We build 12 kV withdrawable circuit breakers for IEC 62271-200 switchgear. Each breaker rides on a truck. When the truck is racked in, its arms must join fixed round pins in the cabinet, and the joint must carry the full load and survive a short circuit. We need that joint: a round spring tulip contact that stays on the breaker's arm and slides over the pin.

Fitters rack the truck a few times a year for some thirty years, indoors, with greased contacts. They replace a worn tulip on site with hand tools. The cabinet insulates the joint, guides the truck and sets its depth. Breaker and pin are never joined or parted under load.

The pin is 55 mm in diameter with a chamfered end. The arm has a 55 mm shoulder, then a neck 48 mm in diameter and 10 mm long, then a 53 mm bead, 6 mm long and rounded R2.5, which ends the arm.

| Need | Target or limit |
|---|---|
| Yearly volume | 20,000 |
| Rated current | 1600 A, 50 Hz |
| Short circuit | 31.5 kA for 4 s, 80 kA peak, no welding |
| Resistance, arm to pin, new | at most 12 micro-ohms |
| Pin travel past first firm contact | 15 to 25 mm |
| Pin off centre | up to 2 mm |
| Drag on the greased pin, once in | at most 150 N |
| Hold on the arm against a pull | at least 300 N |
| Outside diameter in service | at most 110 mm |
| Length | at most 65 mm |
| Mass | at most 1.2 kg |
| Factory cost | about 35 dollars |

**Design reasoning**

**What the short circuit asks of the contact spots**

I start with the fault, because it decides how many places must touch. A silver spot softens at about 0.09 V across it and melts at about 0.37 V. Its resistance is roughly (ρ/2)·√(πH/F). With silver at 1.6 × 10⁻⁸ ohm-metres, a hardness of 0.8 GPa and 20 N, that gives 90 micro-ohms.

With 36 spots, 31.5 kA is 875 A each, or 0.08 V. The 80 kA peak is 2.2 kA each, or 0.20 V, which softens the spots but stays short of melting. If I share the same total force among 24 spots, each has 30 N and 73 micro-ohms but carries 1,310 A, and the drop is 0.096 V, past softening. So I want 36 spots at about 20 N, both on the pin and on the arm.

**Loose plates, not a slit tube**

The simplest tulip is a copper tube slit into fingers that spring by themselves. For the narrowest copper section I settle on below, 780 mm², its wall would be about 4 mm. Even with 55 mm of free length, following a pin 2 mm off centre with 0.8 mm of grip strains the root by 1.5 × 4.1 × 2.8 / 55² = 0.57%. That is about 650 MPa, and half-hard copper yields near 250 MPa. The copper should conduct, and something else should press.

So I use 36 loose copper plates round the axis, held upright by a cage and pulled inward by springs round the outside. Each plate has a lobe for the pin at the front and one for the arm's neck at the rear. It can rock, and the whole cluster can swivel on the neck.

Thirty-six separate slots leave no room for the cage's rivets: beside a 3.1 mm hole at radius 37.5 the web to the next slot would be under 0.1 mm. I put the plates in 18 pairs, 20 degrees apart, and the web becomes 1.8 mm. The plates are 3 mm thick. At 4 mm, neighbouring pairs would all but touch at the rear lobes; at 3 mm there is 2 mm between them.

**Length and depth of a plate**

The length adds up from the mates: 9 mm of lead-in ahead of the front lobe's crest, 25 mm of pin travel, 4 mm of clearance, 6 mm of bead, 10 mm of neck and 5 mm behind the shoulder. That is 59 mm.

Between the lobes the plate's inner edge is at radius 31, so the pin has 3.5 mm round it. The back is at 43.5. A waist of 12.5 × 3 mm gives 1,350 mm² over 36 plates. The narrowest path, between the cage notch and the nearest spring seat, is about 780 mm², so 2 A/mm² at 1600 A. In the fault it carries 40 A/mm² and warms by about 35 K in 4 s. I could use the 110 mm of room and make the plates 7 mm deeper, but that adds 0.4 kg and breaks the mass limit for copper that the current doesn't need.

The front lobes rest on a 53.4 mm bore, so the pin lifts each by 0.8 mm. The rear lobes rest on 45.4 mm and the neck lifts them by 1.3 mm. The rear lobes stay loaded whether or not the pin is in. The mouth has 45 degree lead-ins that begin at radius 33.5, enough to catch a pin 2 mm off centre.

The rear lobe has a 40 degree flank for going on over the bead and a 45 degree one for coming off. To pass the bead, the plate swings 7.3 degrees about the front of the cage.

**Springs that also hold the plates in**

A leaf spring behind each plate would mean 36 more pieces and an outer shell to back them. A garter spring serves all 36 plates at once. I use four, two near each lobe, so a slack one leaves its neighbour pressing.

A spring at tension T presses each pair with 2T·sin 10°, or 0.35T. Two springs at 59 N over the front lobes give 41 N a pair, about 20 N a plate.

The coil is 6 mm, of 1.2 mm wire, with 186 turns. The last turns at each end are narrower and stretch less, so it acts as 185. Its rate is 70,000 × 1.2⁴ / (8 × 4.8³ × 185) = 0.89 N/mm. Wound close with 16 N of initial tension, and stretched from 230 to 273 mm round its seats, it pulls about 55 N at rest. It reaches 59 N at the pin and 62 N at the neck.

The ends are open hooks linked to each other, so the spring's own pull keeps them together. Left as wide as the coil, the hooks would be the most stressed place: at 62 N, bending and pull would make about 1,180 MPa, in wire of about 1,900 MPa. So the last one and a half turns at each end taper to hooks of about 1.8 mm mean radius, which brings it down to about 920 MPa. I have each spring stress-relieved and stretched once beyond its working length before its load is gauged.

**A cage that closes round one phase**

The cage is two flat rings, 88 mm outside and 62 mm in the bore, joined by six posts. Each ring has 18 open slots, whose floors at radius 34 stop the plates and so set both free bores. The slots are 6.3 mm wide for a 6 mm pair, which still leaves 0.2 mm before plating when both plates are 0.05 mm thick of size. A notch in each plate straddles the front ring's inner band, with 0.5 mm on each side so that the plate can rock.

Rings and springs encircle a single AC phase, so ordinary steel would heat by magnetisation. All of them are stainless 304, and the spring wire is ordered for low permeability. A one-piece cage milled from tube would do the same work, but cutting its slots 20,000 times a year doesn't suit a 35 dollar contact.

**Making 720,000 plates a year**

At this number the plates are stamped from half-hard ETP copper strip. The cut edge is the contact face, so the die rough-cuts the lobes and then shaves them as it blanks. Tumbling rounds the edges to 0.4 mm, which spares the pin and eases the field at 12 kV. Then they are silver-plated, at least 8 µm.

The rings are stamped from 1.5 mm strip, and one shape serves both ends. The posts are cold-headed from 5 mm wire; reducing the ends to 3 mm shanks takes 64% off the section, and no bar is turned to chips. The springs are wound straight on a wire former with their tapered ends and hooks. The wire, strip and contact grease are bought in; all the pieces are made.

**Assembly**

1. Rivet the six posts into the rear ring, then lay on the front ring with its slots in line and rivet that.
2. Push the plates into the slots from outside and hold them with a temporary band.
3. Hook each spring to itself while slack, and push it over a cone into its seats, the inner two first. Each hook joint goes between two pairs, and the four joints are staggered.
4. Remove the band, grease, gauge both bores and measure the resistance.

**Check against the brief**

- Rated current: 2 A/mm² at the narrowest section; temperature rise to be tested.
- Short circuit: 0.20 V at peak against 0.37 V for melting, reckoned cold and evenly shared; softened spots can still stick, so welding is to be tested.
- Resistance: about 5 micro-ohms of clean spots plus less than 1 of copper, against 12; to be tested.
- Pin travel: not yet shown up to 25 mm. There the pin stops about 4 mm short of the arm, less the length of its chamfer, which the buyer must give; a chamfer of 4 mm or more needs longer plates.
- Pin 2 mm off centre: the cluster can follow, but how evenly the plates then press is to be tested.
- Drag: 36 × 20 N × 0.15 = 108 N against 150 N; friction to be tested.
- Hold on the arm: I estimate about 700 N against 300 N; to be tested.
- Outside diameter: met; 93 mm at rest and about 96 mm on the arm, against 110 mm.
- Length: met, 59 mm against 65 mm.
- Mass: met, 0.9 kg against 1.2 kg.
- Cost: not costed; pieces, plating and assembly must be priced against 35 dollars before release. Stamped plates and rings, one ring shape, headed posts and straight-wound springs serve it.
- Volume: the processes suit 20,000 a year, as no piece needs machining, but cycle and assembly times have yet to be worked out.
- Wear and the springs' loss of tension over thirty years: to be tested.

The firm grip on the arm has a price. With its springs seated, the tulip won't go on or off by hand. A fitter rolls both rear springs up the plates' backs with a spring hook, after which I estimate 125 N, or uses a spreading mandrel. Both are hand tools, as the brief asks, but a fitter has yet to try them on site. The rear lobes must also take the thrust of plugging in, a peak of perhaps 550 N, on their rounded edges. Whether they hold it with margin needs a trial.

If the tulip is forced over the bead with its springs seated, the rearmost spring reaches about 78 N. Rolling the rearmost spring out of its 3 mm deep seat while the tulip is on the arm stretches it as far: 62 + 0.89 × 2π × 3 = 79 N. A hook that snaps then can throw wire at the fitter's face. Hooks as wide as the coil would see about 1,500 MPa there, which leaves little margin; the narrow ones see about 1,170 MPa. Before release, samples must still prove to hold well above 79 N. Contact force also depends on the wound-in tension, so every spring is load-gauged.

design.py (build123d, millimetres) builds the pieces and their assembly, and ends with product, the parts list, where each made piece names the folder of its shop programs. Its other words: bodies: what moves as one, the first standing still; joins: how the copies of a body hold; joints: a tree, each at 0 in the pose drawn; holds_by: the pair that keeps a setting, or hand, or load; flexible: thin and springy; stops: copies that meet at the end of a range; order: each copy with the way it comes from, and how far; show: about six seconds of the product at work; set: formed after fitting; bends: pressed aside as the other moves; part_of: the larger machine; in_place: wound, tied or threaded where it sits; yearly: how many are made in a year; spec: the ratings, loads, sizes and flows of such a product; turn: leaves its place by turning; tools: tool points with their payload; tolerances: datums, sizes and fits that matter, by piece.

FILE: design.py
"""Tulip contact, 12 kV 1600 A: 18 pairs of fingers in a riveted cage, closed by four garter springs."""
from math import cos, degrees, pi, radians, sin, sqrt, tan

from build123d import *


# Mates: fixed contact 55 of 12 kV breaker trucks, and its contact arm: shoulder 55, neck 10 long, bead rounded R2.5
PIN_D = 55
NECK_D = 48
BEAD_D = 53
PIN_LIFT = 0.8  # of a front lobe on the pin
NECK_LIFT = 1.3  # of a rear lobe in the neck

# Fingers; radii count from the tulip's axis
PAIRS = 18
STEP = 360 / PAIRS
FINGER_T = 3
STRIP_TOLERANCE = 0.05  # each way, so that a pair stays free in its slot
LENGTH = 59
BACK_R = 43.5
WAIST_R = 31
MOUTH_R = 33.5  # where the 45 degree lead-in begins
FRONT_R = PIN_D / 2 - PIN_LIFT
FRONT_ROUND = 5
TIP_R = FRONT_R - FRONT_ROUND * (sqrt(2) - 1)  # where the front lobe's flanks would meet
TIP_Z = LENGTH - (MOUTH_R - TIP_R)
REAR_R = NECK_D / 2 - NECK_LIFT
REAR_ROUND = 3
SHELF_Z = 4.5  # under the rear lobe; its rounded edge catches the bead, then bears on the arm's shoulder
LEDGE_Z = 14  # top of the rear lobe
RAMP_ON, RAMP_OFF = radians(40), radians(45)  # the rear lobe's flanks, which lift it over the bead
NOSE_R = REAR_R - REAR_ROUND * (cos((RAMP_OFF - RAMP_ON) / 2) / cos((RAMP_OFF + RAMP_ON) / 2) - 1)  # where they would meet
NOSE_Z = SHELF_Z + (BEAD_D / 2 - NOSE_R) / tan(RAMP_ON)
EDGE = 0.4  # tumbled round, so that no cut corner meets the pin
CORNER = 1.5
SMALL_CORNER = 0.8
NOTCH_PLAY = 0.5  # each side of the front ring, so that the finger can rock
SEAT_R = 40.5  # floors of the spring seats
SEAT_ROUND = 3.1
SEAT_FLARE = 25

# The lobes' corners: radius, height, rounding
FRONT_LOBE = [(MOUTH_R, LENGTH, CORNER), (TIP_R, TIP_Z, FRONT_ROUND), (WAIST_R, TIP_Z - (WAIST_R - TIP_R), FRONT_ROUND / 2)]
REAR_LOBE = [(NOSE_R + (LEDGE_Z - NOSE_Z) * tan(RAMP_OFF), LEDGE_Z, SMALL_CORNER), (NOSE_R, NOSE_Z, REAR_ROUND), (BEAD_D / 2, SHELF_Z, REAR_ROUND)]

# Cage
RING_T = 1.5
RING_R = 44
RING_Z = (1.5, 38.5)
ROOT_R = 34  # slot floors, on which the fingers rest
SLOT_W = 2 * FINGER_T + 0.3
SLOT_CORNER = 0.3
POSTS = 6
POST_R = 37.5
POST_D = 5
POST_L = RING_Z[1] - RING_Z[0] - RING_T
POST_EDGE = 0.2
SHANK_D = 3
SHANK_LEAD = 0.5  # chamfer that finds the ring's hole
HOLE_D = SHANK_D + 0.1
HEAD_D, HEAD_H, HEAD_EDGE = 4.5, 1.2, 0.8

# A finger floats: it lifts off the front ring, and swings about it with its foot outward
PIVOT_Z = RING_Z[1] + RING_T
BEAD_SWING = degrees((BEAD_D / 2 - REAR_R) / (PIVOT_Z - NOSE_Z))  # going on over the arm's bead
NECK_SWING = degrees(NECK_LIFT / (PIVOT_Z - NOSE_Z))  # on the arm alone
PLUGGED_SWING = degrees((NECK_LIFT - PIN_LIFT) / (TIP_Z - NOSE_Z))  # on arm and pin
PLUGGED_LIFT = PIN_LIFT + radians(PLUGGED_SWING) * (TIP_Z - PIVOT_Z)
MOST_LIFT = 2 * PLUGGED_LIFT  # when the loose cage has sunk to one side

# Garter springs: straight, close-wound extension springs, drawn as they lie hooked and stretched in their seats
# 0.89 N/mm over 43 mm and the initial tension give 55 N; plugged in, a finger presses 20 N on the pin and 22 N on the arm
WIRE = 1.2
COIL_D = 6
COIL_R = (COIL_D - WIRE) / 2
COILS = 186
COIL_STEP = 1.9  # degrees of the ring
TAPER = 3  # half turns at each end that narrow towards the hook
END_R = 1.8  # of the coil where a hook begins; a narrow hook bends the wire less
GARTER_R = SEAT_R + COIL_D / 2
SPRING_Z = (7.5, 15.5, 44, 52)
HOOK_GAP = 360 - (COILS + 1 / 4) * COIL_STEP  # taken by the linked hooks
FITTED_L = 2 * pi * GARTER_R
FREE_L = 230  # coil against coil, inside the hooks
INITIAL_TENSION = 16  # newtons, wound in
HOOK_TIP = 50  # degrees that a hook runs on past its crown; its mouth still passes the other hook's wire
HOOK_LAP = WIRE + 0.08  # between the crowns of the linked hooks
HOOKED_IN = (3, 11, 7, 17)  # each spring's gap between fingers


def polar(r, angle, z=0):
    return Vector(r * cos(radians(angle)), r * sin(radians(angle)), z)


def make_finger():
    """Lies flat: x is the radius in the tulip, y the height."""
    notch_low, notch_high = RING_Z[1] - NOTCH_PLAY, RING_Z[1] + RING_T + NOTCH_PLAY
    vee_r = SEAT_R + SEAT_ROUND - SEAT_ROUND / sin(radians(SEAT_FLARE))
    vee_half = (BACK_R - vee_r) * tan(radians(SEAT_FLARE))

    corners = [(ROOT_R, 0, SMALL_CORNER), (BACK_R, 0, CORNER)]  # foot
    for z in SPRING_Z:  # spring seats
        corners += [(BACK_R, z - vee_half, SMALL_CORNER), (vee_r, z, SEAT_ROUND), (BACK_R, z + vee_half, SMALL_CORNER)]
    corners += [
        (BACK_R, LENGTH, CORNER), *FRONT_LOBE,
        (WAIST_R, notch_high, SMALL_CORNER), (ROOT_R, notch_high, NOTCH_PLAY),  # notch
        (ROOT_R, notch_low, NOTCH_PLAY), (WAIST_R, notch_low, SMALL_CORNER),
        (WAIST_R, LEDGE_Z, CORNER), *REAR_LOBE, (ROOT_R, SHELF_Z, SMALL_CORNER),
    ]
    with BuildPart() as finger:
        with BuildSketch():
            with BuildLine():
                FilletPolyline([c[:2] for c in corners], radius=[c[2] for c in corners], close=True)
            make_face()
        extrude(amount=FINGER_T)
        fillet(finger.edges().filter_by(Plane.XY), EDGE)
    return finger.part


def make_support_ring():
    with BuildPart() as ring:
        with BuildSketch() as star:
            Circle(RING_R)
            with PolarLocations(ROOT_R, PAIRS, STEP / 2):
                RectangleRounded(RING_R, SLOT_W, SLOT_CORNER, align=(Align.MIN, Align.CENTER), mode=Mode.SUBTRACT)
            fillet(star.vertices().group_by(lambda v: round(Vector(v).length))[-1], SMALL_CORNER)
            Circle(WAIST_R, mode=Mode.SUBTRACT)
            with PolarLocations(POST_R, POSTS):
                Circle(HOLE_D / 2, mode=Mode.SUBTRACT)
        extrude(amount=RING_T)
    return ring.part


def make_spacer_post(riveted=True):
    """Before riveting, each shank has a chamfered tail of its head's volume."""
    with BuildPart() as head:
        Cylinder(HEAD_D / 2, HEAD_H, align=(Align.CENTER, Align.CENTER, Align.MIN))
        fillet(head.edges().sort_by(Axis.Z)[-1], HEAD_EDGE)
    with BuildPart() as post:
        Cylinder(POST_D / 2, POST_L)
        fillet(post.edges().filter_by(GeomType.CIRCLE), POST_EDGE)
        with BuildSketch() as shank:
            Circle(SHANK_D / 2)
        tail = 0 if riveted else head.part.volume / shank.sketch.area
        extrude(amount=POST_L / 2 + RING_T + tail)
        if riveted:
            with Locations((0, 0, POST_L / 2 + RING_T)):
                add(head.part)
        else:
            chamfer(post.edges().sort_by(Axis.Z)[-1], SHANK_LEAD)
        mirror(about=Plane.XY)
    return post.part


def hook(start, way, crown):
    """An open end turn, bent up so that its crown lies on the spring's centre line: the arc to the crown, and the tip."""
    turn = TangentArc(start, crown, tangent=way).edge()
    spoke = start - turn.arc_center
    plane = Plane(turn.arc_center, spoke, spoke.cross(way))
    return [Edge.make_circle(turn.radius, plane, a, b) for a, b in ((0, 180), (180, 180 + HOOK_TIP))]


def garter_path():
    """The wire's centre line: first hook, coils in half turns, and a quarter turn that sets the last hook square to the first."""
    end = 2 * COILS + 1
    radii = [END_R + (COIL_R - END_R) * min(k, end - k, TAPER) / TAPER for k in range(end + 1)]
    spots = [polar(GARTER_R + (-1) ** k * r, (HOOK_GAP + k * COIL_STEP) / 2) for k, r in enumerate(radii)]
    down = Vector(0, 0, -1)
    coils = [TangentArc(a, b, tangent=down * (-1) ** k).edge() for k, (a, b) in enumerate(zip(spots, spots[1:]))]
    quarter = coils.pop().trim(0, 0.5)
    first = hook(spots[0], -down, (GARTER_R, -HOOK_LAP / 2, 0))
    last = hook(quarter @ 1, quarter % 1, (GARTER_R, HOOK_LAP / 2, 0))
    return [arc.reversed() for arc in reversed(first)], coils, [quarter, *last]


def make_garter_spring():
    first, coils, last = garter_path()
    path = Wire(first + coils + last)
    with BuildPart() as spring:
        with BuildSketch(Plane(path @ 0, z_dir=path % 0)):
            Circle(WIRE / 2)
        sweep(path=path, clean=False)
    return spring.part


ANGLES = [STEP * k - 90 for k in range(PAIRS)]
GAPS = [a + STEP / 2 for a in ANGLES]

if __name__ == "__main__":
    finger, ring, post, spring = make_finger(), make_support_ring(), make_spacer_post(), make_garter_spring()
    assembly = Compound(children=[
        *[Location((0, 0, z), GAPS[0]) * ring for z in RING_Z],  # Support ring
        *[Location(polar(POST_R, a, RING_Z[1] - POST_L / 2)) * post for a in GAPS[::PAIRS // POSTS]],  # Spacer post
        *[Rot(Z=a) * Location((0, y, 0), (90, 0, 0)) * finger for a in ANGLES for y in (0, FINGER_T)],  # Finger
        *[Location((0, 0, z), GAPS[k]) * spring for z, k in zip(SPRING_Z, HOOKED_IN)],  # Garter spring
    ])

posts = [f"Spacer post-{k + 1}" for k in range(POSTS)]
pairs = {f"pair {k + 1}": [f"Finger-{2 * k + 1}", f"Finger-{2 * k + 2}"] for k in range(PAIRS)}
product = {
    "name": "Tulip contact 1600 A",
    "yearly": 20000,
    "part_of": "withdrawable vacuum circuit breaker",
    "pieces": {
        # The fingers' strip is half-hard, the rings' quarter-hard, and the wire is spring-hard, of low permeability
        "Finger": {"folder": "finger", "material": "copper ETP", "finish": "silver"},
        "Support ring": {"folder": "support_ring", "material": "stainless steel 304", "finish": "stainless steel"},
        "Spacer post": {"folder": "spacer_post", "material": "stainless steel 304", "finish": "stainless steel", "set": True},
        "Garter spring": {"folder": "garter_spring", "material": "stainless steel 304", "finish": "stainless steel", "flexible": True},
    },
    # The two fingers of a pair settle separately, and the springs ride on the fingers
    "bodies": {"cage": ["Support ring-1", "Support ring-2", *posts], **pairs},
    "joins": [[p, f"Support ring-{n}", "stake"] for p in posts for n in (1, 2)],
    # Arm and pin spread the fingers and end their travel; the springs return them to the slot floors of both rings
    "joints": [{"name": name, "type": "turn-slide", "on": "cage", "moves": name, "at": polar(ROOT_R, a, PIVOT_Z),
                "axis": polar(1, a), "about": polar(1, a - 90), "range": {"slide": [0, MOST_LIFT], "turn": [0, BEAD_SWING]},
                "holds_by": "load"} for name, a in zip(pairs, ANGLES)],
    "stops": [{"joint": f"{name}.{way}", "at": 0, "between": [pair[0], stop]} for name, pair in pairs.items()
              for way, stop in (("slide", "Support ring-2"), ("turn", "Support ring-1"))],
    # The springs are not bent aside, but stretch all round as the fingers spread
    "bends": [[f"Garter spring-{n}", f] for n in (1, 2, 3, 4) for pair in pairs.values() for f in pair],
    "order": [
        {"put": ["Support ring-1"]},
        {"put": posts, "from": [0, 0, 1], "travel": 10},
        {"put": ["Support ring-2"], "from": [0, 0, 1], "travel": 10},
        *[{"put": [f], "from": polar(1, a), "travel": 25} for pair, a in zip(pairs.values(), ANGLES) for f in pair],
        *[{"put": [f"Garter spring-{n}"], "in_place": "opened"} for n in (2, 3, 1, 4)],  # hooked, then stretched over a cone into the seats
    ],
    "show": [{"move": {f"{name}.{way}": to for name in pairs for way, to in (("slide", lift), ("turn", swing))}, "seconds": 1.5}
             for lift, swing in ((0, NECK_SWING), (PLUGGED_LIFT, PLUGGED_SWING), (0, NECK_SWING), (0, 0))],
    "tolerances": {"Finger": {"datums": [[ROOT_R, LENGTH / 2, 0]], "features": [{"at": [ROOT_R, LENGTH / 2, FINGER_T], "place": STRIP_TOLERANCE}]}},
    "spec": {"mates": [["Finger-1", f"tulip {PIN_D}"]],
             # A spring hook rolls both rear springs up to the front ring; the greased tulip then goes on or off its arm with 125 N
             # With them in their seats it holds 700 N, and is fitted or freed with a spreading mandrel in the fingers' waists
             "swap": {"pull": [0, 0, 1], "grip": "Finger-1", "release": "Garter spring-1", "live": False, "tools": True},
             "volts": 12000, "amps": 1600, "hz": 50, "ka": 31.5, "bil_kv": 75, "watts_lost": 26, "cooling": "AN", "ip": 0,  # IP00
             "size": [2 * GARTER_R + COIL_D, 2 * GARTER_R + COIL_D, LENGTH], "grams": 900},
}
